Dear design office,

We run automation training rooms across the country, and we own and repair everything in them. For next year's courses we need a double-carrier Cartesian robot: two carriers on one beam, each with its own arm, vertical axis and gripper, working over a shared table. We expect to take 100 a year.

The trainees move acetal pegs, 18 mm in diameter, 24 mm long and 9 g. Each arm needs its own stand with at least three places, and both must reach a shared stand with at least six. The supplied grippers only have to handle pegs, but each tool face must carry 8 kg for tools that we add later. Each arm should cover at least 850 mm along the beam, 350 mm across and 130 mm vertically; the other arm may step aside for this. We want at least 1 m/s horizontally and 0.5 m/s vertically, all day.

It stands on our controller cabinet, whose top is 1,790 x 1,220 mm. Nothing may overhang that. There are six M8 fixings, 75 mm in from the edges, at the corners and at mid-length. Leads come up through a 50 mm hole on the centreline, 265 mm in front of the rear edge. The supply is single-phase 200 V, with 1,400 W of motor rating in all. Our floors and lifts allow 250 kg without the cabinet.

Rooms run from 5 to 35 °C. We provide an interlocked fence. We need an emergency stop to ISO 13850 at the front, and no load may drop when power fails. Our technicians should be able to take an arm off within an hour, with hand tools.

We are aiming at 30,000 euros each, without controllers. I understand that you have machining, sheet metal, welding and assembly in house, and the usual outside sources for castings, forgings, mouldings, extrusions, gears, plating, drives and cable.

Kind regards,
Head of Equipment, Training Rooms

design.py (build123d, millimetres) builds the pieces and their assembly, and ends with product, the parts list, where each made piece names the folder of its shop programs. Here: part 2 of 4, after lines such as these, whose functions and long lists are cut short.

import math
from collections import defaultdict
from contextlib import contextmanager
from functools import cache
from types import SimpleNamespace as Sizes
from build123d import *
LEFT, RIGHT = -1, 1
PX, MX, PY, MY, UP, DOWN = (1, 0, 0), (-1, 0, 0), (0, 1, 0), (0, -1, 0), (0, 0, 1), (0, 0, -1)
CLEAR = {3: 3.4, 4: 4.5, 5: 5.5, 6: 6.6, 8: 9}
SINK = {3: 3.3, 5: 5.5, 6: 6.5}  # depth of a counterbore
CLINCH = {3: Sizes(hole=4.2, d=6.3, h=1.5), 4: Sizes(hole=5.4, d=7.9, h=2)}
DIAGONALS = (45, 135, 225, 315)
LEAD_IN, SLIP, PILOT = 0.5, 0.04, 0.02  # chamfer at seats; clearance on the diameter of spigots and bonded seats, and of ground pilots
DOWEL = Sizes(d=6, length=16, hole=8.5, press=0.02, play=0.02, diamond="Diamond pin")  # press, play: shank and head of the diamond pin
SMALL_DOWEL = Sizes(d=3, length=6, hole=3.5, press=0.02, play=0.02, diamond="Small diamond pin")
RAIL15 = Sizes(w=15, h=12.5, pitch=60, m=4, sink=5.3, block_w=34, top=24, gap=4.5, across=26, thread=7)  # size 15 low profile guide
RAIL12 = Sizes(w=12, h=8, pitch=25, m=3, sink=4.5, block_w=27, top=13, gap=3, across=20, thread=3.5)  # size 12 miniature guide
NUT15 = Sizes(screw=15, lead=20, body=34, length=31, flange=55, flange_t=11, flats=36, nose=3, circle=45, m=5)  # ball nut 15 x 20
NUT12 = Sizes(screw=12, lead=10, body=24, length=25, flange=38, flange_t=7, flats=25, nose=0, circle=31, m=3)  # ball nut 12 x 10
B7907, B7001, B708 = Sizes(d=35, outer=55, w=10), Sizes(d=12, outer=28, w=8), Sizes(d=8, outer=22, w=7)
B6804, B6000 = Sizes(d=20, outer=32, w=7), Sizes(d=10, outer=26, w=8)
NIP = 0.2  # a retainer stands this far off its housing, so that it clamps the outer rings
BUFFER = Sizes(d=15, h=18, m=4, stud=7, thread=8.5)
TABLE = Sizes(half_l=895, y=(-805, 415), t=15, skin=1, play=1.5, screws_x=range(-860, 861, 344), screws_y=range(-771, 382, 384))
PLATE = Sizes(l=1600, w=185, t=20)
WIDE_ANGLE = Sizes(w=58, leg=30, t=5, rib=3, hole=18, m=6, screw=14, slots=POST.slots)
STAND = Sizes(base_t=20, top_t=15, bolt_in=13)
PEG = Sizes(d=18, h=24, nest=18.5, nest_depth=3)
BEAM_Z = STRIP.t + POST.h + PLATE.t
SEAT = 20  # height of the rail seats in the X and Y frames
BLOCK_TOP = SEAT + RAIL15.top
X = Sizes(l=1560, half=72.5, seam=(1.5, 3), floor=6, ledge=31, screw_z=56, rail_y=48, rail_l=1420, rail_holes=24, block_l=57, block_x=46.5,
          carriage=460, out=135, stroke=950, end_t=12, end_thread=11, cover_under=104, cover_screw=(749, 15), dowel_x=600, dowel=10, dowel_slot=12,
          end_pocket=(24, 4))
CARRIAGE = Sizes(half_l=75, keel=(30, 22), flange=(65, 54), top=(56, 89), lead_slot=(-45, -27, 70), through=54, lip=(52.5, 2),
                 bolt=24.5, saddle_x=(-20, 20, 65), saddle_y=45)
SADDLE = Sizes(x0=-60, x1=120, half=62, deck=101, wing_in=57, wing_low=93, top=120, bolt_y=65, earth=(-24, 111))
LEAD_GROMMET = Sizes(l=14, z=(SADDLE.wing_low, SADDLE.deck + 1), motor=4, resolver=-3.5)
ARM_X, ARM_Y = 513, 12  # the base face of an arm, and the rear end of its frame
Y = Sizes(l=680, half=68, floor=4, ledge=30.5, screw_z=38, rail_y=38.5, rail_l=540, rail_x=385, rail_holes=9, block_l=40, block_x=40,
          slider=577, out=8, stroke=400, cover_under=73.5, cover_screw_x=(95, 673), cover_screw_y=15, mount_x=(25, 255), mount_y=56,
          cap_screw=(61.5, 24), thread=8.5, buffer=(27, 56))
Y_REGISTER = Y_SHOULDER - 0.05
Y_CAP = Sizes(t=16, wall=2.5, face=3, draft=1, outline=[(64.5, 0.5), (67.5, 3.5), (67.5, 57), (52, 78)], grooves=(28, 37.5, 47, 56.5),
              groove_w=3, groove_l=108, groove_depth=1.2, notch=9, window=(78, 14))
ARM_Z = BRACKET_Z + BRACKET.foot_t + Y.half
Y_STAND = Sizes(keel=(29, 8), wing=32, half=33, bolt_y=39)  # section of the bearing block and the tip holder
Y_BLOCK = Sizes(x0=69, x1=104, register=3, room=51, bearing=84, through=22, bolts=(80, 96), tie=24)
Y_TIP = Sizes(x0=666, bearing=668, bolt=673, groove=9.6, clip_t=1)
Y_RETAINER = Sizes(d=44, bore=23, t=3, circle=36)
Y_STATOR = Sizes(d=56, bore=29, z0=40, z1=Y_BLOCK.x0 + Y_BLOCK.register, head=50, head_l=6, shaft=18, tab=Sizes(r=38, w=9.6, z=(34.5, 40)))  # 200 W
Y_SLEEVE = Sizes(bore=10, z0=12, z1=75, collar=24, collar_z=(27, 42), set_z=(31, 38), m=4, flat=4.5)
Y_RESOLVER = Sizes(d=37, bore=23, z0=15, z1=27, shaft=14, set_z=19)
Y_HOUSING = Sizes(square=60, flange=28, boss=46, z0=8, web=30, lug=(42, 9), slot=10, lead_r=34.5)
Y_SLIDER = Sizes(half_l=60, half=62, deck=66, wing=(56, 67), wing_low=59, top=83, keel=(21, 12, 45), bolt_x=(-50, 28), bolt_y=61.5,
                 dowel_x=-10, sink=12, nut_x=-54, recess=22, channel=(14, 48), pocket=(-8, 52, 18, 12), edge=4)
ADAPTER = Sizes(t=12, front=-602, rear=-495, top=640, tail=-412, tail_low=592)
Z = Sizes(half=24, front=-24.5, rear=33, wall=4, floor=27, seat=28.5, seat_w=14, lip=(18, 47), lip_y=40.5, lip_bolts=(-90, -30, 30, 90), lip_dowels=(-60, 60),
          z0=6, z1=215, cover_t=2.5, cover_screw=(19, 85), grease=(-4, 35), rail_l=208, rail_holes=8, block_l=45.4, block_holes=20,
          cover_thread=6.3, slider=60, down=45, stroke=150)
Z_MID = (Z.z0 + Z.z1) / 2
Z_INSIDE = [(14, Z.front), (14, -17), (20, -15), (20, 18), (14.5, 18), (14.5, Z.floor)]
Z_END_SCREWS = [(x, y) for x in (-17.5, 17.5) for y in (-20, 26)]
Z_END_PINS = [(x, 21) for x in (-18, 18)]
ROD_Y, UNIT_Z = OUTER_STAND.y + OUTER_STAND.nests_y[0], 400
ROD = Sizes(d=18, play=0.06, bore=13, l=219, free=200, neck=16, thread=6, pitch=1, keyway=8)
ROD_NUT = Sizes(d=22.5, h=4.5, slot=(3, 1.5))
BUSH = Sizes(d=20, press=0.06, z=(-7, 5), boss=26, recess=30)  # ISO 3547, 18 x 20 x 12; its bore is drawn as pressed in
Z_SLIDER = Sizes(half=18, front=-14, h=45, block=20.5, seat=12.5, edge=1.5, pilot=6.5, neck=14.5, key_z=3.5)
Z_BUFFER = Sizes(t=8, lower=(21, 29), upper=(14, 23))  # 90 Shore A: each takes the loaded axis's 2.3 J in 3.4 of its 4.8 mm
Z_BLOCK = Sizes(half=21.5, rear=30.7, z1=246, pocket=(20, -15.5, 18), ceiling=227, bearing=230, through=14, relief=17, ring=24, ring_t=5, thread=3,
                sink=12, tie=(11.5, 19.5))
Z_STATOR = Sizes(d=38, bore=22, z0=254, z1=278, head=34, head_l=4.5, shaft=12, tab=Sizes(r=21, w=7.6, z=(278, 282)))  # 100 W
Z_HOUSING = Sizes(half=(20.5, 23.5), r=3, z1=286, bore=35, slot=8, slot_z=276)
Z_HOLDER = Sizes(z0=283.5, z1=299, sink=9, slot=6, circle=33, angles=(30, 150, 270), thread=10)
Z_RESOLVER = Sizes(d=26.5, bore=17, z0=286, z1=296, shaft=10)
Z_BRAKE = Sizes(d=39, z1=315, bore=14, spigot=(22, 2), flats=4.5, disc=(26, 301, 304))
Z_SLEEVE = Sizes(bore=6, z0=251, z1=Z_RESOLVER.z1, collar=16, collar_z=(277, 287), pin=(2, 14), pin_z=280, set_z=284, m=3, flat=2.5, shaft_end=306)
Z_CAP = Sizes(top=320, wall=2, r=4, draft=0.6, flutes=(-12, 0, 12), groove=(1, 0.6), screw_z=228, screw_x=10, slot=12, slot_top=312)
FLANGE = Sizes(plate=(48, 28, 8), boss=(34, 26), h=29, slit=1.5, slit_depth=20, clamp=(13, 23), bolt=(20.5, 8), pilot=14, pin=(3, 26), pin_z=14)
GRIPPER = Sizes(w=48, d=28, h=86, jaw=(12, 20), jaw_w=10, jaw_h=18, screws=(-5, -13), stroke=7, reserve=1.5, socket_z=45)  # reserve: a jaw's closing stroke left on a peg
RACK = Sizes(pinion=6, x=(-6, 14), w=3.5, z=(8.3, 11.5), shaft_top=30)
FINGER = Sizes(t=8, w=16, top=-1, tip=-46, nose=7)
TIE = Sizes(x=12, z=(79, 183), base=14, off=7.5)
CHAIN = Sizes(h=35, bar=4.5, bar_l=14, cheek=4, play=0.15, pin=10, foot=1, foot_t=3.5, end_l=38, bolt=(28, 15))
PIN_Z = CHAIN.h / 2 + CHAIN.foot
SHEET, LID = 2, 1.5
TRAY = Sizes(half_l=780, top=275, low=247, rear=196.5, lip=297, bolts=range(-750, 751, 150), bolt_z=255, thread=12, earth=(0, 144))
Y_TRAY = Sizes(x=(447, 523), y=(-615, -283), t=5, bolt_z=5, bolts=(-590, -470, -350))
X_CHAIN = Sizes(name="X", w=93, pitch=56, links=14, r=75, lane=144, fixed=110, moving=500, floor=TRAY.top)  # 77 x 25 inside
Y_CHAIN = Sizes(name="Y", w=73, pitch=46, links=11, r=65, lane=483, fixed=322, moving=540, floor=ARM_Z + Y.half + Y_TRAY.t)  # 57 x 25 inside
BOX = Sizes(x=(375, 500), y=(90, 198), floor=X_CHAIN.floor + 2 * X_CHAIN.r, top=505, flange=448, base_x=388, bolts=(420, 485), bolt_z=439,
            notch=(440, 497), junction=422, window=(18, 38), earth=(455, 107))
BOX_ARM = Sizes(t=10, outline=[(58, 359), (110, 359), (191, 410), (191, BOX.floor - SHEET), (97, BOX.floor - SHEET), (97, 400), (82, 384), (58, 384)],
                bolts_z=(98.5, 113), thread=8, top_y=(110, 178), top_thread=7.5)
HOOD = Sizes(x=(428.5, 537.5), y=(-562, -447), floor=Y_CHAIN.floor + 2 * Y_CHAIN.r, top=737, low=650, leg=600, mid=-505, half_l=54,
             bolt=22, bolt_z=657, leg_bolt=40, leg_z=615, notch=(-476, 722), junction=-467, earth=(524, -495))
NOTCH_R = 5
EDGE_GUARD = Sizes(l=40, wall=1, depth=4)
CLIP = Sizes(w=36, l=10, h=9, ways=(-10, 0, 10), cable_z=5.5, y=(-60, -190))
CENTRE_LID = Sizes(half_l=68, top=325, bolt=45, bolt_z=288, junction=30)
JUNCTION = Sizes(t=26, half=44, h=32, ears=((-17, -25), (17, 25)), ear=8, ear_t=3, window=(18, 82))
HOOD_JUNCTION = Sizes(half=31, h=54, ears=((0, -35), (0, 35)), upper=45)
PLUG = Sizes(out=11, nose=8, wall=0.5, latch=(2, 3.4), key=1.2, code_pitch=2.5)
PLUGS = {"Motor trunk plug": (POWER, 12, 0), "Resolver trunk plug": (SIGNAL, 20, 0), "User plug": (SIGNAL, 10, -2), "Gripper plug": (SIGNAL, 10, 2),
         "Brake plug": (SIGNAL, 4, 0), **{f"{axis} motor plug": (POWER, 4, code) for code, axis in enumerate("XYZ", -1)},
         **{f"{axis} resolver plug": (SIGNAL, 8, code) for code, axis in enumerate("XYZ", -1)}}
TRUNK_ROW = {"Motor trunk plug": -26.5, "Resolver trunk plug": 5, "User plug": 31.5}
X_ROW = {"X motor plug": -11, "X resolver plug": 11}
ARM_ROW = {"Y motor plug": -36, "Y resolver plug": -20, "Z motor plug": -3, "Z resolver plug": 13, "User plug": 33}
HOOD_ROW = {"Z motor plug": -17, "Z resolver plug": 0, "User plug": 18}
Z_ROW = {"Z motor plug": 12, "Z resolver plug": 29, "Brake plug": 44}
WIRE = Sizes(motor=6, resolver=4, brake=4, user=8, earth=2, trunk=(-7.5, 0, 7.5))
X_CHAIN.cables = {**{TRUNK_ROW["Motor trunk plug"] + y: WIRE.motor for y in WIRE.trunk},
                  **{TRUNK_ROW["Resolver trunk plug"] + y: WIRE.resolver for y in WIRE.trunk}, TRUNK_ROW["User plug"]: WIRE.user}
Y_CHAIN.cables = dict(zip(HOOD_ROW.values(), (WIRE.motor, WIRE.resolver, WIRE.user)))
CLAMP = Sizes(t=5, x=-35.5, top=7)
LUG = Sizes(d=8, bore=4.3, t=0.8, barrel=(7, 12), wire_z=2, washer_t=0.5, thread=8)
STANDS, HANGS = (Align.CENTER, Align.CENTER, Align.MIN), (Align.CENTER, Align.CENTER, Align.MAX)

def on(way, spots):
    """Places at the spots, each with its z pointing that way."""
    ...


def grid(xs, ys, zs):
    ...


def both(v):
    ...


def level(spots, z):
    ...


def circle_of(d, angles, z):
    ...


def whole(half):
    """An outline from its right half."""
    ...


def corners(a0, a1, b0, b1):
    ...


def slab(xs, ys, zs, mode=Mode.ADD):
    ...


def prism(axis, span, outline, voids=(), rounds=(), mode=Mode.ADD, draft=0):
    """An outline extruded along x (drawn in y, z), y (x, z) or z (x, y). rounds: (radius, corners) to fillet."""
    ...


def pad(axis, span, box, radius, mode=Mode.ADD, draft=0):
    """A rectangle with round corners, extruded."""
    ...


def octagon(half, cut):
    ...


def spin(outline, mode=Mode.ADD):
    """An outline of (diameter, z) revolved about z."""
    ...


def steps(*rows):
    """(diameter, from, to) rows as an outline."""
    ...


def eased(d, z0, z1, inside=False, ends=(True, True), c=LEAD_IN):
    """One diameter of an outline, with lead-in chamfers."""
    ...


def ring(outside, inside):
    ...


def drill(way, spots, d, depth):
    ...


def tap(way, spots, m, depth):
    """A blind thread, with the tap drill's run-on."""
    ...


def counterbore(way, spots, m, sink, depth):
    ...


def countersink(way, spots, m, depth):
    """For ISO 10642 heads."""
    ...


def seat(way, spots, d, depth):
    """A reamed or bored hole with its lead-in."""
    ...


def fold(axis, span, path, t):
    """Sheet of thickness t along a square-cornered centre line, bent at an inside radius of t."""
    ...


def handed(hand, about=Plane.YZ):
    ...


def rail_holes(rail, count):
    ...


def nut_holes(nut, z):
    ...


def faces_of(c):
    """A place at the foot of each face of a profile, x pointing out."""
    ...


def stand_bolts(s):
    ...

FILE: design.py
def y_cap_hollow():
    c, (screw_y, screw_z), side, edge = Y_CAP, Y.cap_screw, Y_CAP.outline[1][0] - Y_CAP.wall, Y_CAP.notch / 2 + Y_CAP.wall
    boss = [(side, screw_z - edge), (screw_y - edge, screw_z - edge), (screw_y - edge, screw_z + edge), (side, screw_z + edge)]
    room = [(side, c.outline[0][1] + c.wall), *boss, (side, 56.2), (50.8, c.outline[-1][1] - c.wall)]
    with BuildPart(mode=Mode.PRIVATE) as p:
        prism("x", (0, c.t - c.face), whole(room), rounds=[(5, whole(boss[1:3])), (1.5, whole(room[:2] + room[4:]))], draft=c.draft)
    return p.part


def make_y_cap(window):
    c, (screw_y, screw_z) = Y_CAP, Y.cap_screw
    with BuildPart() as p:
        prism("x", (0, c.t), whole(c.outline), rounds=[(3, whole(c.outline))], draft=c.draft)
        chamfer(p.edges().group_by(Axis.X)[-1], 2)
        add(y_cap_hollow(), mode=Mode.SUBTRACT)
        for k in (-1, 1):
            pad("x", (c.face, c.t), (k * (screw_y - c.notch / 2), k * (Y.half + 5), screw_z - c.notch / 2, screw_z + c.notch / 2), 3, Mode.SUBTRACT, -c.draft)
        drill(PX, grid([c.face], both(screw_y), [screw_z]), CLEAR[4], c.face)
        with Locations(*grid([c.t], [0], c.grooves)):
            Box(2 * c.groove_depth, c.groove_l, c.groove_w, mode=Mode.SUBTRACT)
        if window:  # for the motor and resolver leads
            pad("x", (0, c.t), (*both(c.window[0] / 2), Y.screw_z - c.window[1] / 2 + 1, Y.screw_z + c.window[1] / 2 - 1), 4, Mode.SUBTRACT, -c.draft)
    return p.part


def make_y_front_cap():
    return make_y_cap(False)


def make_y_rear_cap():
    return make_y_cap(True)


def y_stand(span, bolts, cover_x):
    """The winged section that stands on the ledges, registered between the rail shoulders."""
    s, register = Y_STAND, Y_REGISTER
    prism("x", span, whole([s.keel, (s.keel[0], SEAT), (register, SEAT), (register, s.wing), (s.half, s.wing), (s.half, Y.cover_under)]))
    drill(DOWN, grid(bolts, both(s.bolt_y), [SEAT]), CLEAR[5], s.wing - SEAT)
    tap(UP, grid([cover_x], both(Y.cover_screw_y), [Y.cover_under]), 4, 9)


def make_y_bearing_block():
    b, floor = Y_BLOCK, Y_BLOCK.bearing + NIP
    with BuildPart() as p:
        y_stand((b.x0, b.x1), b.bolts, Y.cover_screw_x[0])
        seat(MX, [(b.x0, 0, Y.screw_z)], Y_STATOR.d, b.register)  # the stator is centred by its ground stack
        drill(MX, [(b.x0, 0, Y.screw_z)], b.room, floor - b.x0)
        seat(MX, [(floor, 0, Y.screw_z)], B7001.outer, 2 * B7001.w - NIP)
        drill(MX, [(b.x0, 0, Y.screw_z)], b.through, b.x1 - b.x0)
        tap(MX, [(floor, y, Y.screw_z + z) for y, z, _ in circle_of(Y_RETAINER.circle, DIAGONALS, 0)], 3, 6)
        tap(MX, grid([b.x0], both(b.tie), (Y.screw_z - b.tie, Y.screw_z + b.tie)), 4, 11)
        tap(PX, grid([b.x1], both(Y.buffer[0]), [Y.buffer[1]]), BUFFER.m, BUFFER.thread)
    return p.part


def make_tip_holder():
    with BuildPart() as p:
        y_stand((Y_TIP.x0, Y.l), [Y_TIP.bolt], Y.cover_screw_x[1])
        seat(MX, [(Y_TIP.x0, 0, Y.screw_z)], B6000.outer, Y.l - Y_TIP.x0)
        tap(MX, grid([Y_TIP.x0], both(Y.buffer[0]), [Y.buffer[1]]), BUFFER.m, BUFFER.thread)
    return p.part


Y_RETAINER_FACE = Y_BLOCK.bearing - Y_RETAINER.t


def make_y_retainer():
    r = Y_RETAINER
    with BuildPart() as p:
        ring(steps((r.d, Y_RETAINER_FACE, Y_BLOCK.bearing)), steps((r.bore, Y_RETAINER_FACE, Y_BLOCK.bearing)))
        drill(DOWN, circle_of(r.circle, DIAGONALS, Y_RETAINER_FACE), CLEAR[3], r.t)
    return p.part


def make_y_ball_screw():
    s, shoulder, clip = Y_SLEEVE, Y_BLOCK.bearing + 2 * B7001.w, Y_TIP.bearing + B6000.w
    with BuildPart() as p:
        spin([(0, s.z0), *eased(s.bore - 0.02, s.z0, s.z1, ends=(True, False)),
              *steps((B7001.d, s.z1, shoulder), (NUT15.screw, shoulder, Y_TIP.bearing), (B6000.d, Y_TIP.bearing, clip), (Y_TIP.groove, clip, clip + 1.1)),
              *eased(B6000.d, clip + 1.1, Y.l - 1, ends=(False, True)), (0, Y.l - 1)])
        slab(both(s.bore), (s.flat, s.bore), s.collar_z, Mode.SUBTRACT)
    return p.part


def make_circlip():
    with BuildPart() as p:  # DIN 471, 10 x 1
        Cylinder(6.6, Y_TIP.clip_t, align=STANDS)
        slab(both(3.5), (4, 8.2), (0, Y_TIP.clip_t))
        Cylinder(Y_TIP.groove / 2, Y_TIP.clip_t, align=STANDS, mode=Mode.SUBTRACT)
        slab(both(0.5), (0, 9), (0, Y_TIP.clip_t), Mode.SUBTRACT)
        drill(UP, grid(both(2), [6.6], [Y_TIP.clip_t]), 1.5, Y_TIP.clip_t)
    return p.part


Y_SLEEVE_OUTSIDE = [*eased(Y_RESOLVER.shaft - SLIP, Y_SLEEVE.z0, Y_SLEEVE.collar_z[0], ends=(True, False)),
                    *steps((Y_SLEEVE.collar, *Y_SLEEVE.collar_z)),
                    *eased(Y_STATOR.shaft - SLIP, Y_SLEEVE.collar_z[1], Y_SLEEVE.z1, ends=(False, True))]
Y_SLEEVE_INSIDE = eased(Y_SLEEVE.bore, Y_SLEEVE.z0, Y_SLEEVE.z1, inside=True, ends=(False, True))


def make_y_rotor_sleeve():
    s = Y_SLEEVE
    with BuildPart() as p:
        ring(Y_SLEEVE_OUTSIDE, Y_SLEEVE_INSIDE)
        drill(PY, grid([0], [s.collar / 2], s.set_z), s.m, s.collar / 2)
    return p.part


def make_y_end_housing():
    h, face, floor = Y_HOUSING, Y_STATOR.z0 + Y_BLOCK.register, Y_STATOR.z0 - Y_STATOR.head_l - 1
    with BuildPart() as p:
        edge = octagon(h.square / 2, 2)
        lug = [(h.square / 2, -h.lug[1]), (h.lug[0], -h.lug[1]), h.lug, (h.square / 2, h.lug[1])]
        prism("z", (h.flange, face), edge[:2] + lug + edge[2:], rounds=[(6.5, [lug[0], lug[3]])])
        spin([(0, h.z0), *eased(h.boss, h.z0, h.flange, ends=(True, False)), (0, h.flange)])
        seat(UP, [(0, 0, face)], Y_STATOR.d, Y_BLOCK.register)
        drill(UP, [(0, 0, face)], Y_BLOCK.room, face - floor)
        pad("z", (floor, face), (h.web / 2 + 2, h.square, *both(h.slot / 2)), 3.2, Mode.SUBTRACT)  # clocks the stator by its terminal tab
        drill(UP, [(0, 0, face)], h.web, face - h.z0)
        seat(DOWN, [(0, 0, h.z0)], Y_RESOLVER.d, Y_RESOLVER.z1 - h.z0)
        pad("z", (h.flange, face), (h.lead_r - h.slot / 2, h.square, *both(h.slot / 2)), 3.2, Mode.SUBTRACT)  # the lead is laid in from the side
        drill(UP, grid(both(Y_BLOCK.tie), both(Y_BLOCK.tie), [face]), CLEAR[4], face - h.flange)
        for way in (PY, MY):
            drill(way, [(0, way[1] * h.boss / 2, Y_RESOLVER.set_z)], 3, 6)
    return p.part


Y_BLOCK_SIDE = Y.rail_y + RAIL15.block_w / 2  # the slider's edge lies against one rail's blocks
Y_BLOCK_SCREWS_Y = [k * Y.rail_y + j * RAIL15.across / 2 for k in (-1, 1) for j in (-1, 1)]


def make_y_slider():
    s, rear = Y_SLIDER, -Y_SLIDER.half_l
    with BuildPart() as p:
        prism("x", both(s.half_l), whole([(s.half, BLOCK_TOP), (s.half, s.wing_low), (s.wing[1], s.wing_low), (s.wing[1], s.top), (s.wing[0], s.top), (s.wing[0], s.deck)]))
        slab((rear, rear + s.keel[2]), both(s.keel[0]), (s.keel[1], BLOCK_TOP))
        slab(both(s.half_l), (Y_BLOCK_SIDE, s.half), (BLOCK_TOP - s.edge, BLOCK_TOP))
        pad("z", (BLOCK_TOP, s.channel[1]), (rear + s.keel[2], s.half_l + 10, *both(s.channel[0])), 6.5, Mode.SUBTRACT)
        pad("z", (s.deck - s.pocket[3], s.deck), (*s.pocket[:2], *both(s.pocket[2])), 9, Mode.SUBTRACT)
        slab((rear, s.nut_x), both(s.recess), (s.keel[1], s.deck), Mode.SUBTRACT)  # the nut stands back, so that the buffers have their travel
        seat(MX, [(s.nut_x, 0, Y.screw_z)], NUT15.body, NUT15.length + 2)
        drill(MX, [(rear, 0, Y.screw_z)], NUT15.screw + 2, s.keel[2])
        tap(MX, [(s.nut_x, y, Y.screw_z + z) for y, z, _ in nut_holes(NUT15, 0)], NUT15.m, 10.5)
        counterbore(UP, grid(both(Y.block_x), Y_BLOCK_SCREWS_Y, [s.deck]), 4, s.sink, s.deck - BLOCK_TOP)
        tap(UP, grid(s.bolt_x, both(s.bolt_y), [s.top]), 6, 12)
        seat(UP, grid([s.dowel_x], both(s.bolt_y), [s.top]), DOWEL.d, DOWEL.hole)
    return p.part


# ================================================================ Z axis
def slider_spots(xs, x):
    return grid([x], [ARM_Y - Y.slider - u - ROD_Y for u in xs], (ARM_Z - UNIT_Z - Y_SLIDER.bolt_y, ARM_Z - UNIT_Z + Y_SLIDER.bolt_y))


def lip_spots(zs, x):
    return grid([x], [Z.lip_y], [Z_MID + z for z in zs])


ADAPTER_THREADS = lip_spots(Z.lip_bolts, Z.half) + grid([Z.half], [HOOD.mid + y - ROD_Y for y in both(HOOD.leg_bolt)], [HOOD.leg_z - UNIT_Z])


def make_adapter(hand):
    """In the Z unit's coordinates."""
    a, face, back = ADAPTER, Z.half, Z.half + ADAPTER.t
    outline = [(y - ROD_Y, z - UNIT_Z) for y, z in ((a.front, UNIT_Z), (a.rear, UNIT_Z), (a.rear, a.tail_low), (a.tail, a.tail_low), (a.tail, a.top), (a.front, a.top))]
    with BuildPart() as p:
        prism("x", (face, back), outline, rounds=[(10, [outline[2]])])
        counterbore(MX, slider_spots(Y_SLIDER.bolt_x, face), 6, SINK[6], a.t)
        seat(PX, slider_spots([Y_SLIDER.dowel_x], back), DOWEL.d, a.t)
        seat(MX, lip_spots(Z.lip_dowels, face), DOWEL.d, DOWEL.hole)
        drill(MX, ADAPTER_THREADS, 5, a.t)
        handed(hand)
    return p.part


Z_FRAME_OUTLINE = [(Z.half, Z.front), (Z.half, Z.lip[1]), Z.lip, (Z.lip[0], Z.rear), (-Z.half, Z.rear), (-Z.half, Z.front),
                   *((-x, y) for x, y in Z_INSIDE), *reversed(Z_INSIDE)]
Z_COVER_SCREWS = grid(both(Z.cover_screw[0]), [Z.front], (Z_MID - Z.cover_screw[1], Z_MID + Z.cover_screw[1]))


def make_z_frame():
    """Alike from both ends: the left unit has it upside down."""
    with BuildPart() as p:
        prism("z", (Z.z0, Z.z1), Z_FRAME_OUTLINE)
        slab((RAIL12.w / 2 - Z.seat_w, RAIL12.w / 2), (Z.floor, Z.seat), (Z.z0, Z.z1), Mode.SUBTRACT)  # the rail's seat and shoulder
        drill(PY, grid([0], [Z.rear], [Z_MID + z for z in rail_holes(RAIL12, Z.rail_holes)]), RAIL12.m, Z.rear - Z.seat)
        drill(PX, lip_spots(Z.lip_bolts, Z.half), CLEAR[5], Z.half - Z.lip[0])
        seat(PX, lip_spots(Z.lip_dowels, Z.half), DOWEL.d, Z.half - Z.lip[0])
        drill(MX, grid([-Z.half], [Z.grease[0]], (Z_MID - Z.grease[1], Z_MID + Z.grease[1])), 7, Z.wall)  # grease holes
        tap(MY, Z_COVER_SCREWS, 3, Z.cover_thread)
        for way, z in ((DOWN, Z.z0), (UP, Z.z1)):
            tap(way, level(Z_END_SCREWS, z), 3, 7)
            seat(way, level(Z_END_PINS, z), SMALL_DOWEL.d, SMALL_DOWEL.hole)
    return p.part


def make_z_cover():
    with BuildPart() as p:
        slab(both(Z.half), (Z.front - Z.cover_t, Z.front), (Z.z0 + 0.3, Z.z1 - 0.3))
        drill(PY, Z_COVER_SCREWS, CLEAR[3], Z.cover_t)
    return p.part


def make_rod_guide():
    with BuildPart() as p:
        slab(both(Z.half), (Z.front - Z.cover_t, Z.rear), (0, Z.z0))
        spin([(0, BUSH.z[0]), *eased(BUSH.boss, BUSH.z[0], 0, ends=(True, False)), (0, 0)])
        seat(DOWN, [(0, 0, BUSH.z[0])], BUSH.d, Z.z0 - BUSH.z[0])
        drill(UP, [(0, 0, Z.z0)], BUSH.recess, Z.z0 - BUSH.z[1])
        counterbore(DOWN, level(Z_END_SCREWS, 0), 3, SINK[3], Z.z0)
        seat(DOWN, level(Z_END_PINS, 0), SMALL_DOWEL.d, Z.z0)
    return p.part


def make_rod_bush():
    with BuildPart() as p:
        ring(eased(BUSH.d + BUSH.press, *BUSH.z, c=0.3), eased(ROD.d, *BUSH.z, inside=True, c=0.3))
    return p.part


def make_z_buffer(sizes):
    with BuildPart() as p:
        ring(steps((sizes[1], 0, Z_BUFFER.t)), steps((sizes[0], 0, Z_BUFFER.t)))
    return p.part


def make_lower_buffer():
    return make_z_buffer(Z_BUFFER.lower)


def make_upper_buffer():
    return make_z_buffer(Z_BUFFER.upper)


Z_BLOCK_FACE = Z.seat - RAIL12.top
Z_SLIDER_SCREWS = grid(both(RAIL12.across / 2), [Z_SLIDER.seat], [Z_SLIDER.block + z for z in both(Z.block_holes / 2)])
Z_NUT_SCREWS = [(y, x) for x, y, _ in nut_holes(NUT12, 0)]


def make_z_slider():
    """Rod and ball nut are piloted in line; an edge lies against the guide block."""
    s = Z_SLIDER
    with BuildPart() as p:
        slab(both(s.half), (s.front, Z_BLOCK_FACE), (0, s.h))
        slab((RAIL12.block_w / 2, s.half), (Z_BLOCK_FACE, Z_BLOCK_FACE + s.edge), (0, s.h))
        seat(DOWN, [(0, 0, 0)], ROD.d, s.pilot)
        drill(DOWN, [(0, 0, 0)], ROD.neck, s.neck)
        seat(UP, [(0, 0, s.h)], NUT12.body, s.h - s.neck)
        tap(UP, level(Z_NUT_SCREWS, s.h), NUT12.m, 6.3)
        counterbore(MY, [(x, s.front, z) for x, _, z in Z_SLIDER_SCREWS], RAIL12.m, s.seat - s.front, Z_BLOCK_FACE - s.front)
        seat(MY, [(0, s.front, s.key_z)], SMALL_DOWEL.d, -s.front)
    return p.part


ROD_SHOULDER, ROD_PIN_Z = ROD.free + Z_SLIDER.pilot, FLANGE.pin_z - FLANGE.plate[2]
ROD_KEYWAY = (ROD.free + Z_SLIDER.key_z - 0.5, ROD_SHOULDER + SMALL_DOWEL.d)
ROD_OUTSIDE = [*eased(ROD.d - ROD.play, 0, ROD.free, ends=(True, False)), *steps((ROD.d - PILOT, ROD.free, ROD_SHOULDER)),
               *eased(ROD.neck - PILOT, ROD_SHOULDER, ROD.l, ends=(False, True))]


def make_rod():
    """A keyway clocks it in the slider, and a cross hole clocks and carries the tool flange."""
    with BuildPart() as p:
        ring(ROD_OUTSIDE, steps((ROD.bore, 0, ROD.l)))
        with BuildSketch(Plane.XZ.offset(ROD.keyway)), Locations((0, sum(ROD_KEYWAY) / 2)):
            SlotCenterToCenter(ROD_KEYWAY[1] - ROD_KEYWAY[0], SMALL_DOWEL.d, rotation=90)
        extrude(amount=ROD.d, mode=Mode.SUBTRACT)
        drill(MY, [(0, -ROD.d / 2, ROD_PIN_Z)], FLANGE.pin[0], ROD.d)
    return p.part


def make_rod_nut():
    n = ROD_NUT
    with BuildPart() as p:
        ring(steps((n.d, 0, n.h)), steps((ROD.neck, 0, n.h)))  # M16 x 1
        slab(both(n.d), both(n.slot[0] / 2), (n.h - n.slot[1], n.h), Mode.SUBTRACT)
    return p.part


Z_RING_Z = Z_BLOCK.bearing + 2 * B708.w
Z_BLOCK_TOP = Z_RING_Z + Z_BLOCK.ring_t
Z_TIES = [(x, y) for x in both(Z_BLOCK.tie[0]) for y in both(Z_BLOCK.tie[1])]


def make_z_bearing_block():
    """The ball nut rises into its pocket, so that the buffer stops the axis before the guide block reaches the rail's end."""
    b, top = Z_BLOCK, Z_BLOCK_TOP
    with BuildPart() as p:
        pad("z", (Z.z1, b.z1), (*both(b.half), Z.front, b.rear), 2)
        spin([(0, b.z1), *eased(Z_HOUSING.bore - SLIP, b.z1, top, ends=(False, True)), (0, top)])
        pad("z", (Z.z1, b.ceiling), (*both(b.pocket[0]), *b.pocket[1:]), 3.5, Mode.SUBTRACT)
        drill(UP, [(0, 0, top)], b.ring, b.thread + 1.5)  # M24 x 1
        drill(UP, [(0, 0, top)], b.ring - 1, b.thread + 3.2)
        drill(UP, [(0, 0, top)], B708.outer, top - b.bearing)
        drill(UP, [(0, 0, b.bearing)], b.relief, 1)
        drill(UP, [(0, 0, top)], b.through, top - Z.z1)
        counterbore(UP, level(Z_END_SCREWS, b.z1), 3, b.sink, b.z1 - Z.z1)
        seat(DOWN, level(Z_END_PINS, Z.z1), SMALL_DOWEL.d, SMALL_DOWEL.hole)
        tap(UP, level(Z_TIES, b.z1), 3, 7.5)
        tap(PY, grid(both(Z_CAP.screw_x), [b.rear], [Z_CAP.screw_z]), 3, 6.6)
    return p.part


def make_ring_nut():
    with BuildPart() as p:
        nose = Z_BLOCK.ring_t - Z_BLOCK.thread
        ring(steps((B708.outer - 0.4, 0, nose), (Z_BLOCK.ring, nose, Z_BLOCK.ring_t)), steps((18, 0, Z_BLOCK.ring_t)))
        slab(both(Z_BLOCK.ring), both(1.5), (Z_BLOCK.ring_t - 1.5, Z_BLOCK.ring_t), Mode.SUBTRACT)
    return p.part


def make_z_ball_screw():
    s, tip = Z_SLEEVE, 24
    with BuildPart() as p:
        spin([(0, tip), *eased(NUT12.screw, tip, Z_BLOCK.bearing, ends=(True, False)), *steps((B708.d, Z_BLOCK.bearing, s.z0)),
              *eased(s.bore - PILOT, s.z0, s.shaft_end, ends=(False, True)), (0, s.shaft_end)])
        slab(both(s.bore), (-s.bore, -s.flat), (s.set_z - 2, s.set_z + 2), Mode.SUBTRACT)
        drill(PX, [(s.bore / 2, 0, s.pin_z)], s.pin[0], s.bore)
        for k in (-1, 1):  # the brake disc sits on the screw itself, on two flats
            slab((k * Z_BRAKE.flats / 2, k * s.bore), both(s.bore), (Z_HOLDER.z1, s.shaft_end), Mode.SUBTRACT)
    return p.part


Z_SLEEVE_OUTSIDE = [*eased(Z_STATOR.shaft - SLIP, Z_SLEEVE.z0, Z_SLEEVE.collar_z[0], ends=(True, False)),
                    *steps((Z_SLEEVE.collar, *Z_SLEEVE.collar_z)),
                    *eased(Z_RESOLVER.shaft - SLIP, Z_SLEEVE.collar_z[1], Z_SLEEVE.z1, ends=(False, True))]


def make_z_rotor_sleeve():
    """A cross pin carries the torque; the set screw takes up the bore's play."""
    s = Z_SLEEVE
    with BuildPart() as p:
        ring(Z_SLEEVE_OUTSIDE, eased(s.bore, s.z0, s.z1, inside=True, ends=(True, False)))
        drill(PX, [(s.collar / 2, 0, s.pin_z)], s.pin[0], s.collar)
        drill(MY, [(0, -s.collar / 2, s.set_z)], s.m, s.collar / 2)
    return p.part


def z_motor_section(z0, z1):
    pad("z", (z0, z1), (*both(Z_HOUSING.half[0]), *both(Z_HOUSING.half[1])), Z_HOUSING.r)


def make_z_motor_housing():
    """The stator is bonded in over its whole stack; the heat of motor and brake goes down through it to the frame."""
    h = Z_HOUSING
    with BuildPart() as p:
        z_motor_section(Z_BLOCK.z1, h.z1)
        seat(DOWN, [(0, 0, Z_BLOCK.z1)], h.bore, h.z1 - Z_BLOCK.z1)
        seat(UP, [(0, 0, h.z1)], Z_STATOR.d, h.z1 - Z_STATOR.z0)
        slab(both(h.slot / 2), (0, h.half[1]), (h.slot_z, h.z1), Mode.SUBTRACT)  # clocks the stator by its tab, and lets the lead out
        drill(UP, level(Z_TIES, h.z1), CLEAR[3], h.z1 - Z_BLOCK.z1)
    return p.part


def brake_bolts(z):
    return circle_of(Z_HOLDER.circle, Z_HOLDER.angles, z)


def make_brake():
    """Spigoted flange, armature and magnet body, round the room for the disc."""
    b, face, (disc, z0, z1), (spigot, deep) = Z_BRAKE, Z_HOLDER.z1, Z_BRAKE.disc, Z_BRAKE.spigot
    with BuildPart() as p:
        ring([*eased(spigot - SLIP, face - deep, face, ends=(True, False)), *eased(b.d, face, b.z1)],
             steps((b.bore, face - deep, z0 - 0.1), (disc + 1, z0 - 0.1, z1 + 0.1), (b.bore, z1 + 0.1, b.z1)))
        drill(UP, brake_bolts(b.z1), CLEAR[3], b.z1 - face)
    return p.part


def make_brake_disc():
    b, (disc, z0, z1) = Z_BRAKE, Z_BRAKE.disc
    with BuildPart() as p:
        with BuildSketch(Plane.XY.offset(z0)):
            Circle(disc / 2)
        extrude(amount=z1 - z0)
        with BuildSketch(Plane.XY.offset(z0)):
            Circle(Z_SLEEVE.bore / 2)
            Rectangle(b.flats + 0.05, disc, mode=Mode.INTERSECT)
        extrude(amount=z1 - z0, mode=Mode.SUBTRACT)
    return p.part


HOLDER_MID = (Z_RESOLVER.z0 + Z_RESOLVER.z1) / 2


def make_resolver_holder():
    """Spigoted into the motor housing above the stator; it centres the resolver from below and the brake from above."""
    h, face, (half_x, half_y) = Z_HOLDER, Z_HOUSING.z1, Z_HOUSING.half
    with BuildPart() as p:
        z_motor_section(face, h.z1)
        spin([(0, h.z0), *eased(Z_STATOR.d - SLIP, h.z0, face, ends=(True, False)), (0, face)])
        seat(DOWN, [(0, 0, h.z0)], Z_RESOLVER.d, Z_RESOLVER.z1 - h.z0)
        seat(UP, [(0, 0, h.z1)], Z_BRAKE.spigot[0], h.z1 - Z_RESOLVER.z1)
        slab(both(h.slot / 2), (0, half_y), (h.z0, HOLDER_MID + h.slot / 2), Mode.SUBTRACT)  # open, for the resolver's lead
        counterbore(UP, level(Z_TIES, h.z1), 3, h.sink, h.z1 - face)
        tap(UP, brake_bolts(h.z1), 3, h.thread)
        drill(PX, [(half_x, 0, HOLDER_MID)], 3, half_x)
    return p.part


Z_CAP_LEAN = math.tan(math.radians(Z_CAP.draft))
Z_CAP_SCREWS = grid(both(Z_CAP.screw_x), [Z.rear - (Z_CAP.screw_z - Z.z1 - 2) * Z_CAP_LEAN], [Z_CAP.screw_z])


def z_cap_hollow():
    c = Z_CAP
    with BuildPart(mode=Mode.PRIVATE) as p:
        pad("z", (Z.z1, c.top - c.wall), (*both(Z.half - c.wall), Z.front - Z.cover_t + c.wall, Z.rear - c.wall), c.r - c.wall, draft=c.draft)
        fillet(p.edges().group_by(Axis.Z)[-1], 0.6)
    return p.part


def make_z_cap():
    c, front = Z_CAP, Z.front - Z.cover_t
    with BuildPart() as p:
        pad("z", (Z.z1, c.top), (*both(Z.half), front, Z.rear), c.r, draft=c.draft)
        fillet(p.edges().group_by(Axis.Z)[-1], 2)
        add(z_cap_hollow(), mode=Mode.SUBTRACT)
        for x in c.flutes:
            for z in (Z.z1, c.top):
                lean = (z - Z.z1) * Z_CAP_LEAN
                with BuildSketch(Plane.XY.offset(z)), Locations((x, 0)):
                    Polygon(*corners(*both(c.groove[0] + lean), front - 1, front + c.groove[1] + lean), align=None)
            loft(mode=Mode.SUBTRACT)
        pad("y", (Z.rear - 2 * c.wall, Z.rear), (*both(c.slot / 2), Z.z1 - 10, c.slot_top), 5, Mode.SUBTRACT)  # for the leads
        drill(PY, grid(both(c.screw_x), [Z.rear], [c.screw_z]), CLEAR[3], 2 * c.wall)
    return p.part


def make_tool_flange():
    f, (w, d, t) = FLANGE, FLANGE.plate
    with BuildPart() as p:
        pad("z", (0, t), (*both(w / 2), *both(d / 2)), 2)
        pad("z", (t, f.h), (*both(f.boss[0] / 2), *both(f.boss[1] / 2)), 1)
        seat(UP, [(0, 0, f.h)], ROD.d, f.h - t)
        seat(DOWN, [(0, 0, 0)], f.pilot, t)
        drill(DOWN, grid(both(f.bolt[0]), both(f.bolt[1]), [0]), CLEAR[3], t)
        drill(MY, grid(both(f.clamp[0]), [-f.boss[1] / 2], [f.clamp[1]]), 4, f.boss[1])
        drill(MY, grid(both(f.clamp[0]), [-f.boss[1] / 2], [f.clamp[1]]), CLEAR[4], f.boss[1] / 2)
        drill(MY, [(0, -f.boss[1] / 2, f.pin_z)], f.pin[0], f.boss[1])  # cross pin
        slab(both(w / 2), both(f.slit / 2), (f.h - f.slit_depth, f.h), Mode.SUBTRACT)
    return p.part


JAW_TOP = 8


def jaw_guide(play):
    return whole([(GRIPPER.jaw_w / 2 + play, 0), (GRIPPER.jaw_w / 2 + play, 3 - play), (8 + play, 3 - play), (8 + play, JAW_TOP + play)])


def make_gripper():
    """Guide, gear case and motor, with an elbow socket on its side."""
    g = GRIPPER
    with BuildPart() as p:
        pad("z", (12, g.h), (*both(g.w / 2), *both(g.d / 2)), 2)
        slab(both(g.w / 2 + 4), both(g.d / 2 - 3), (0, 12))
        prism("x", both(g.w / 2 + 4), jaw_guide(0.05), mode=Mode.SUBTRACT)
        slab(both(RACK.x[1] + g.stroke), both(RACK.pinion / 2 + RACK.w + 0.1), (JAW_TOP, RACK.z[1] + 0.1), Mode.SUBTRACT)
        drill(UP, [(0, 0, RACK.shaft_top)], RACK.pinion, RACK.shaft_top)
        spin([(0, g.h), *eased(FLANGE.pilot - SLIP, g.h, g.h + 2, ends=(False, True)), (0, g.h + 2)])
        slab((g.w / 2, g.w / 2 + 15), both(6), (g.socket_z - 14, g.socket_z - 4))
        with Locations((g.w / 2 + 9, 0, g.socket_z)):
            Cylinder(5.5, 4, align=HANGS)
        drill(UP, grid(both(FLANGE.bolt[0]), both(FLANGE.bolt[1]), [g.h]), 3, 9)
        drill(MY, grid(both(16), [-g.d / 2], [42]), CLEAR[4], g.d)
    return p.part


def make_gripper_jaw():
    g = GRIPPER
    with BuildPart() as p:
        prism("x", (0.5, g.jaw[1]), jaw_guide(0))
        slab(g.jaw, both(g.jaw_w / 2), (-g.jaw_h, 0))
        slab(RACK.x, (RACK.pinion / 2, RACK.pinion / 2 + RACK.w), RACK.z)
        slab((1, RACK.x[1]), (RACK.pinion / 2, RACK.pinion / 2 + RACK.w), (JAW_TOP, RACK.z[0]))
        drill(PX, grid([g.jaw[1]], [0], g.screws), 3, g.jaw[1] - g.jaw[0])
    return p.part


def make_gripper_pinion():
    with BuildPart() as p:
        spin([(0, RACK.z[0]), *eased(RACK.pinion - 0.06, RACK.z[0], RACK.shaft_top - 0.1), (0, RACK.shaft_top - 0.1)])
    return p.part


def make_finger():
    """In its jaw's coordinates."""
    f, inner, step, nose = FINGER, GRIPPER.jaw[1], -GRIPPER.jaw_h, FINGER.nose - GRIPPER.reserve
    with BuildPart() as p:
        prism("y", both(f.w / 2), [(nose, f.tip), (inner + f.t, f.tip), (inner + f.t, f.top), (inner, f.top), (inner, step), (nose, step)])
        drill(UP, [(-GRIPPER.reserve, 0, step)], PEG.d, step - f.tip)
        counterbore(PX, grid([inner + f.t], [0], GRIPPER.screws), 3, SINK[3], f.t)
    return p.part


def make_cable_tie():
    """Adhesive mount with its tie; z = 0 lies on the cover and the cable runs along y."""
    with BuildPart() as p:
        Box(TIE.base, TIE.base, 3, align=STANDS)
        with Locations(Pos(0, 0, TIE.off) * Rot(90, 0, 0)):
            Cylinder(WIRE.user / 2 + 1.5, 4)
            Cylinder(WIRE.user / 2 + 0.2, 4, mode=Mode.SUBTRACT)
    return p.part


# ================================================================ chains and boxes
def cheek(c, x, x1, outer):
    """A pair of side plates from the pin at x to x1: the inner ones carry the pins, the outer ones the eyes."""
    joint = c.w / 2 - CHAIN.cheek
    y0, y1 = (joint + CHAIN.play, c.w / 2) if outer else (joint - CHAIN.cheek, joint - CHAIN.play)
    for k in (-1, 1):
        slab((x, x1), (k * y0, k * y1), both(CHAIN.h / 2))
        with Locations(*on((0, k, 0), [(x, k * y0, 0)])):
            Cylinder(CHAIN.h / 2, y1 - y0, align=STANDS)
            if outer:
                Cylinder(CHAIN.pin / 2 + CHAIN.play, y1 - y0, align=STANDS, mode=Mode.SUBTRACT)
            else:
                Cylinder(CHAIN.pin / 2, c.w / 2 - y0 - 0.5, align=STANDS)


def make_chain_link(c):
    # The stops in its cheeks, which keep the chain straight or at its radius, and the clips of its bars are left out
    mid, inner = c.pitch / 2, c.w / 2 - 2 * CHAIN.cheek
    with BuildPart() as p:
        cheek(c, 0, mid, False)
        cheek(c, c.pitch, mid, True)
        for k in (-1, 1):
            slab((CHAIN.h / 2 + 1, c.pitch - CHAIN.h / 2 - 1), (k * inner, k * c.w / 2), both(CHAIN.h / 2))
            slab((mid - CHAIN.bar_l + 4.5, mid + 4.5), both(inner), (k * (CHAIN.h / 2 - CHAIN.bar), k * CHAIN.h / 2))
    return p.part


CHAIN_BOLTS = grid([-CHAIN.bolt[0]], both(CHAIN.bolt[1]), [CHAIN.foot_t - PIN_Z])


def make_chain_end(c, fixed):
    """The end bracket lies toward -x of its pin; the fixed one has the eyes."""
    with BuildPart() as p:
        cheek(c, 0, -CHAIN.end_l, fixed)
        slab((-CHAIN.end_l, -CHAIN.h / 2 - 1), both(c.w / 2), (-PIN_Z, CHAIN.foot_t - PIN_Z))
        drill(UP, CHAIN_BOLTS, CLEAR[4], CHAIN.foot_t)
    return p.part


def make_cable_clamp(c):
    """Strain relief between the cheeks of an end bracket."""
    with BuildPart() as p:
        slab(both(CLAMP.t / 2), both(c.w / 2 - 2 * CHAIN.cheek), (CHAIN.foot_t - PIN_Z, CLAMP.top))
        for y, d in c.cables.items():
            drill(PX, [(CLAMP.t / 2, y, 0)], d, CLAMP.t)
    return p.part


def make_lead_grommet():
    """Keeps the X motor's leads in the saddle's slot, clear of the beam."""
    g, (x0, x1, _) = LEAD_GROMMET, CARRIAGE.lead_slot
    with BuildPart() as p:
        Box(x1 - x0, g.l, g.z[1] - g.z[0])
        for x, d in ((g.motor, WIRE.motor), (g.resolver, WIRE.resolver)):
            drill(PY, [(x, g.l / 2, 0)], d, g.l)
    return p.part


def make_edge_guard():
    """The sheet's edge lies along x at z = 0."""
    g = EDGE_GUARD
    with BuildPart() as p:
        pad("x", (0, g.l), (*both(LID / 2 + g.wall), -g.depth, g.wall), 0.8)
        slab((0, g.l), both(LID / 2), (-g.depth, 0), Mode.SUBTRACT)
    return p.part


def make_cable_clip():
    """The cables run along y and snap in from above."""
    c = CLIP
    with BuildPart() as p:
        Box(c.w, c.l, c.h, align=STANDS)
        for way, d in zip(c.ways, Y_CHAIN.cables.values()):
            drill(PY, [(way, c.l / 2, c.cable_z)], d, c.l)
            slab([way + x for x in both(0.4 * d)], both(c.l / 2), (c.cable_z, c.h), Mode.SUBTRACT)
    return p.part


def make_earth_lug():
    with BuildPart() as p:
        Cylinder(LUG.d / 2, LUG.t, align=STANDS)
        slab((0, LUG.barrel[1]), both(2), (0, LUG.t))
        with Locations(*on(PX, [(LUG.barrel[0], 0, LUG.wire_z)])):
            Cylinder(1.8, LUG.barrel[1] - LUG.barrel[0], align=STANDS)
        drill(UP, [(0, 0, LUG.t)], LUG.bore, LUG.t)
    return p.part


def make_lock_washer():
    with BuildPart() as p:  # DIN 6797 A
        ring(steps((LUG.d, 0, LUG.washer_t)), steps((LUG.bore, 0, LUG.washer_t)))
        with PolarLocations(LUG.d / 2, 8):
            Box(1.8, 1, LUG.washer_t, align=STANDS, mode=Mode.SUBTRACT)
    return p.part

def junction_ears(x, z):
    return [(x + math.copysign(1, x) * a, X_CHAIN.lane + b, z) for a, b in JUNCTION.ears]


def junction_cutouts(x, z, window):
    drill(UP, junction_ears(x, z), CLINCH[3].hole, SHEET)
    pad("z", (z - SHEET, z), (x - window[0] / 2, x + window[0] / 2, X_CHAIN.lane - window[1] / 2, X_CHAIN.lane + window[1] / 2), 1, Mode.SUBTRACT)


def x_chain_nuts(pin, z):
    return grid([pin - math.copysign(CHAIN.bolt[0], pin)], [X_CHAIN.lane + y for y in both(CHAIN.bolt[1])], [z])


def make_x_tray():
    t, front, rear, floor = TRAY, PLATE.w / 2 + SHEET / 2, TRAY.rear - SHEET / 2, TRAY.top - SHEET / 2
    with BuildPart() as p:
        fold("x", both(t.half_l), [(front, t.low), (front, floor), (rear, floor), (rear, t.lip)], SHEET)
        drill(MY, grid(t.bolts, [PLATE.w / 2], [t.bolt_z]), 6, SHEET)
        drill(PY, grid(both(CENTRE_LID.bolt), [t.rear], [CENTRE_LID.bolt_z]), CLINCH[4].hole, SHEET)
        drill(UP, [(*t.earth, t.top)], CLINCH[4].hole, SHEET)
        for k in (-1, 1):
            drill(UP, x_chain_nuts(k * X_CHAIN.fixed, t.top), CLINCH[4].hole, SHEET)
            junction_cutouts(k * CENTRE_LID.junction, t.top, JUNCTION.window)
    return p.part


def lid_over_tray(span, low, top):
    front, rear = BOX.y[0] + LID / 2, BOX.y[1] - LID / 2
    fold("x", span, [(front, low), (front, top - LID / 2), (rear, top - LID / 2), (rear, low)], LID)


def make_centre_lid():
    c = CENTRE_LID
    with BuildPart() as p:
        lid_over_tray(both(c.half_l), TRAY.top + SHEET, c.top)
        drill(PY, grid(both(c.bolt), [BOX.y[1]], [c.bolt_z]), 5, LID)
    return p.part


BOX_ARM_X = X.carriage + SADDLE.x0 - BOX_ARM.t / 2
BOX_LID_SCREWS = {MY: grid(BOX.bolts[:1], [BOX.y[0]], [BOX.bolt_z]), PY: grid(BOX.bolts, [BOX.y[1]], [BOX.bolt_z])}


def box_arm_bolts(x):
    return grid([x], [SADDLE.bolt_y], [BEAM_Z + z for z in BOX_ARM.bolts_z])


def make_box_arm():
    a = BOX_ARM
    with BuildPart() as p:
        prism("x", both(a.t / 2), a.outline, rounds=[(5, a.outline[5:7])])
        drill(PX, box_arm_bolts(a.t / 2), CLEAR[4], a.t)
        tap(UP, grid([0], a.top_y, [BOX.floor - SHEET]), 4, a.top_thread)
    return p.part


def make_box_base(hand):
    b, floor = BOX, BOX.floor - SHEET / 2
    front, rear = b.y[0] + LID + SHEET / 2, b.y[1] - LID - SHEET / 2
    with BuildPart() as p:
        fold("x", (b.base_x, b.x[1]), [(front, b.flange), (front, floor), (rear, floor), (rear, b.flange)], SHEET)
        drill(UP, grid([BOX_ARM_X], BOX_ARM.top_y, [b.floor]), 5, SHEET)
        for way, spots in BOX_LID_SCREWS.items():
            drill(way, spots, CLINCH[4].hole, LID + SHEET)
        drill(UP, [*x_chain_nuts(X_CHAIN.moving, b.floor), (*b.earth, b.floor)], CLINCH[4].hole, SHEET)
        junction_cutouts(b.junction, b.floor, b.window)
        handed(hand)
    return p.part


def make_box_lid(hand):
    b = BOX
    with BuildPart() as p:
        lid_over_tray(b.x, b.floor, b.top)
        for way, spots in BOX_LID_SCREWS.items():
            drill(way, spots, 5, LID)
        pad("y", (b.y[0], b.y[0] + LID), (b.notch[0], b.x[1] + 10, b.floor - 10, b.notch[1]), NOTCH_R, Mode.SUBTRACT)  # lifts off over the cables
        handed(hand)
    return p.part


def y_tray_bolts(z):
    return grid([ARM_X - Y_TRAY.bolt_z], Y_TRAY.bolts, [z])


def make_y_tray(hand):
    top = Y_CHAIN.floor
    with BuildPart() as p:
        pad("z", (top - Y_TRAY.t, top), (*Y_TRAY.x, *Y_TRAY.y), 3)
        countersink(UP, y_tray_bolts(top), 4, Y_TRAY.t)
        drill(UP, grid([Y_CHAIN.lane + x for x in both(CHAIN.bolt[1])], [CHAIN.bolt[0] - Y_CHAIN.fixed], [top]), 4, Y_TRAY.t)
        handed(hand)
    return p.part


HOOD_CHAIN_NUTS = grid([Y_CHAIN.lane + x for x in both(CHAIN.bolt[1])], [CHAIN.bolt[0] - Y_CHAIN.moving], [HOOD.floor - SHEET])
HOOD_JUNCTION_NUTS = grid([Y_CHAIN.lane + x for _, x in HOOD_JUNCTION.ears], [HOOD.junction], [HOOD.floor - SHEET])
HOOD_EARTH_NUT = (*HOOD.earth, HOOD.floor - SHEET)
HOOD_BOLTS_Y = [HOOD.mid + y for y in both(HOOD.bolt)]


def make_hood_base(hand):
    h, floor = HOOD, HOOD.floor - SHEET / 2
    inner, outer = h.x[0] + LID + SHEET / 2, h.x[1] - LID - SHEET / 2
    with BuildPart() as p:
        fold("y", (h.mid - h.half_l, h.mid + h.half_l), [(inner, h.leg), (inner, floor), (outer, floor), (outer, h.low)], SHEET)
        drill(PX, grid([h.x[1]], HOOD_BOLTS_Y, [h.bolt_z]), CLINCH[4].hole, h.x[1] - h.x[0])
        drill(PX, grid([h.x[1]], [h.mid + y for y in both(h.leg_bolt)], [h.leg_z]), CLEAR[5], h.x[1] - h.x[0])
        drill(DOWN, [*HOOD_CHAIN_NUTS, HOOD_EARTH_NUT], CLINCH[4].hole, SHEET)
        drill(DOWN, HOOD_JUNCTION_NUTS, CLINCH[3].hole, SHEET)
        handed(hand)
    return p.part


def make_hood_lid(hand):
    h, roof, root = HOOD, HOOD.top - LID / 2, HOOD.y[1] - 4
    inner, outer = h.x[0] + LID / 2, h.x[1] - LID / 2
    with BuildPart() as p:
        fold("y", (h.y[0], root), [(inner, h.low), (inner, roof), (outer, roof), (outer, h.low)], LID)
        fold("x", (h.x[0] + 4, h.x[1] - 4), [(root, roof), (h.y[1] - LID / 2, roof), (h.y[1] - LID / 2, h.floor - SHEET)], LID)
        drill(PX, grid([h.x[1]], HOOD_BOLTS_Y, [h.bolt_z]), 5, h.x[1] - h.x[0])
        pad("x", (h.x[0], h.x[0] + LID), (h.notch[0], h.y[1] + 10, h.low - 10, h.notch[1]), NOTCH_R, Mode.SUBTRACT)  # lifts off over the leads
        handed(hand)
    return p.part


def plug_width(name):
    family, poles, _ = PLUGS[name]
    return poles / 2 * family.pitch + family.rim


@cache
def plug_nose(name):
    """What enters the socket, with the coding rib."""
    g, (family, _, code) = PLUG, PLUGS[name]
    half = family.t / 2 - g.wall
    with BuildPart(mode=Mode.PRIVATE) as p:
        slab(both(half), both(plug_width(name) / 2 - g.wall), (-g.nose, 0))
        slab((-half - g.key, 0), [code * g.code_pitch + y for y in both(g.key / 2)], (-g.nose, 0))
    return p.part


def make_plug(name):
    """It stands on the socket's face at z = 0, with its latch toward +x."""
    # Contacts and the latch's hook are left out
    g, half = PLUG, PLUGS[name][0].t / 2
    with BuildPart() as p:
        slab(both(half), both(plug_width(name) / 2), (0, g.out))
        add(plug_nose(name))
        prism("y", both(g.latch[1] / 2), [(half, 1), (half + g.latch[0], 1), (half + g.latch[0], g.out), (half + 1, g.out), (half + 1, 4), (half, 4)])
    return p.part


def socket_row(row, middle, along, way, latch):
    """Each socket's plug and place."""
    return [(name, Location(Plane(Vector(middle) + Vector(along) * offset, latch, way))) for name, offset in row.items()]


def chain_sockets(hand):
    return socket_row(TRUNK_ROW, (JUNCTION.t / 2, 0, PIN_Z), (0, hand, 0), PX, UP)


def base_sockets(hand):
    return chain_sockets(hand) + socket_row(TRUNK_ROW, (0, 0, 0), (0, hand, 0), DOWN, PX)


def carriage_sockets(hand):
    return chain_sockets(hand) + socket_row(ARM_ROW, (0, 0, JUNCTION.h), (0, hand, 0), UP, MX) + socket_row(X_ROW, (0, 0, 0), (0, hand, 0), DOWN, PX)


def hood_sockets(hand):
    j, face = HOOD_JUNCTION, JUNCTION.t / 2
    return [*socket_row(HOOD_ROW, (face, 0, PIN_Z), (0, hand, 0), PX, UP), *socket_row({"Gripper plug": j.upper}, (face, 0, 0), UP, PX, UP),
            *socket_row(Z_ROW, (0, -hand * j.half, 0), UP, (0, -hand, 0), PX)]


def ears_of(j, hand, z):
    return [(x, hand * y, z) for x, y in j.ears]


def make_connector(j, sockets, hand):
    """+x faces its chain."""
    # Bought sockets in their carrier, drawn as one block
    with BuildPart() as p:
        slab(both(JUNCTION.t / 2), both(j.half), (0, j.h))
        with Locations(*ears_of(j, hand, 0)):
            Box(JUNCTION.ear, JUNCTION.ear, JUNCTION.ear_t, align=STANDS)
        drill(UP, ears_of(j, hand, JUNCTION.ear_t), CLEAR[3], JUNCTION.ear_t)
        for name, place in sockets(hand):
            add(place * plug_nose(name), mode=Mode.SUBTRACT)
    return p.part


# ================================================================ order of assembly
PLACES, BODIES, JOINS, JOINTS, LOOPS, OPEN_STEPS, NAMED = defaultdict(list), {"frame": []}, [], [], [], [[]], {}
SIDE = {LEFT: 1, RIGHT: 2}
HERE, ON_TABLE = Location(), Pos(0, 0, TABLE.t + TABLE.skin)


def facing(hand):
    """Turns +x outboard."""
    return Rot(0, 0, 0 if hand == RIGHT else 180)


def towards(place, way):
    return [round(v, 4) + 0.0 for v in (place * Pos(*way)).position - place.position]


def spot(place, point=(0, 0, 0)):
    return [round(v, 3) + 0.0 for v in (ON_TABLE * place * Pos(*point)).position]


def copy(piece, body, place):
    PLACES[piece].append(ON_TABLE * place)
    BODIES.setdefault(body, []).append(f"{piece}-{len(PLACES[piece])}")
    return BODIES[body][-1]


def put(names, way, travel):
    OPEN_STEPS[-1].append({"put": names, "from": list(way), "travel": travel})
    return names


def fit(piece, body, place, way=UP, travel=60):
    """One copy, which comes from that way in its own coordinates."""
    return put([copy(piece, body, place)], towards(place, way), travel)[0]


def fit_all(piece, body, frame, way, spots, travel=30):
    """Screws and the like, each along its own axis."""
    return put([copy(piece, body, frame * place) for place in on(way, spots)], towards(frame, way), travel)


def screws(kind, m, length, body, frame, way, spots):
    return fit_all(f"{kind} screw M{m}x{length}", body, frame, way, spots, length + 30)


def dowels(body, frame, way, spots, host, d=DOWEL.d, length=DOWEL.length, sunk=DOWEL.length / 2):
    for name in fit_all(f"Dowel {d}x{length}", body, frame * Pos(*(-sunk * w for w in way)), way, spots, 2 * length):
        join(name, host, "press")


def pin_pair(body, frame, way, spots, host, pin=DOWEL, through=False):
    """A round dowel that locates, and a diamond pin that clocks. through: they are driven through their host, into the piece under it."""
    k = -1 if through else 1
    dowels(body, frame, way, spots[:1], host, pin.d, pin.length, pin.length / 2)
    place = frame * Location(Plane(spots[1], Vector(spots[0]) - Vector(spots[1]), Vector(way) * k)) * Pos(0, 0, -pin.length / 2)
    join(fit(pin.diamond, body, place, (0, 0, k), 2 * pin.length), host, "press")


def clinch(m, body, frame, way, spots, host):
    for name in fit_all(f"Clinch nut M{m}", body, frame, way, spots, 10):
        join(name, host, "press")


def join(a, b, how):
    JOINS.append([a, b, how])
    return a


def bearing(name, turning, standing, place, way, travel=40):
    return put([copy(f"{name} inner ring", turning, place), copy(f"{name} outer ring", standing, place)], towards(place, way), travel)


@contextmanager
def aside(name, way, travel):
    """What is built on the bench, and then put in as one."""
    OPEN_STEPS.append([])
    yield
    group = {"group": name, "steps": OPEN_STEPS.pop()}
    OPEN_STEPS[0].append(group)
    put([f"@{name}"], way, travel)


def for_hand(hand, spots):
    return [(hand * x, y, z) for x, y, z in spots]


def sided(piece, hand):
    return f"{'Left' if hand == LEFT else 'Right'} {piece}"


def angle_name(a):
    return "Wide angle bracket" if a is WIDE_ANGLE else "Small angle bracket"


def mount_angles(a, places):
    for place in places:
        fit(angle_name(a), "frame", place, UP, 35)
        screws("Cap", a.m, a.screw, "frame", place, UP, grid([a.hole], a.slots, [a.t]))


def build_columns(name, piece, c, a, feet, top_piece, top_place):
    """Profiles that stand in angle brackets and carry a plate in the same way."""
    lower = [foot * face for foot in feet for face in faces_of(c)]
    upper = [place * Pos(0, 0, c.h) * Rot(180, 0, 0) for place in lower]
    mount_angles(a, lower)
    put([copy(piece, "frame", foot) for foot in feet], UP, 60)
    for places in (lower, upper):
        put([copy(f"Slot nut M{a.m}", "frame", place * Pos(0, s, a.hole) * Rot(0, 90, 0)) for place in places for s in a.slots], UP, c.h + 10)
        if places is upper:
            with aside(name, UP, 60):
                top = fit(top_piece, "frame", top_place)
                mount_angles(a, upper)
        for place in places:
            screws("Cap", a.m, a.screw, "frame", place, PX, grid([a.t], a.slots, [a.hole]))
    return top


def build_stand(name, s, hand):
    foot = Pos(hand * s.x, s.y, 0)
    fit(f"{name} base", "frame", foot)
    screws("Cap", 6, 25, "frame", foot * Pos(0, 0, -SINK[6]), UP, stand_bolts(s))
    return build_columns(f"{name.lower()} nest {SIDE[hand]}", f"{name} column", s.column, s.angle, [foot * Pos(0, 0, STAND.base_t)],
                         f"{name} nest", foot * Pos(0, 0, STAND.base_t + s.column.h))
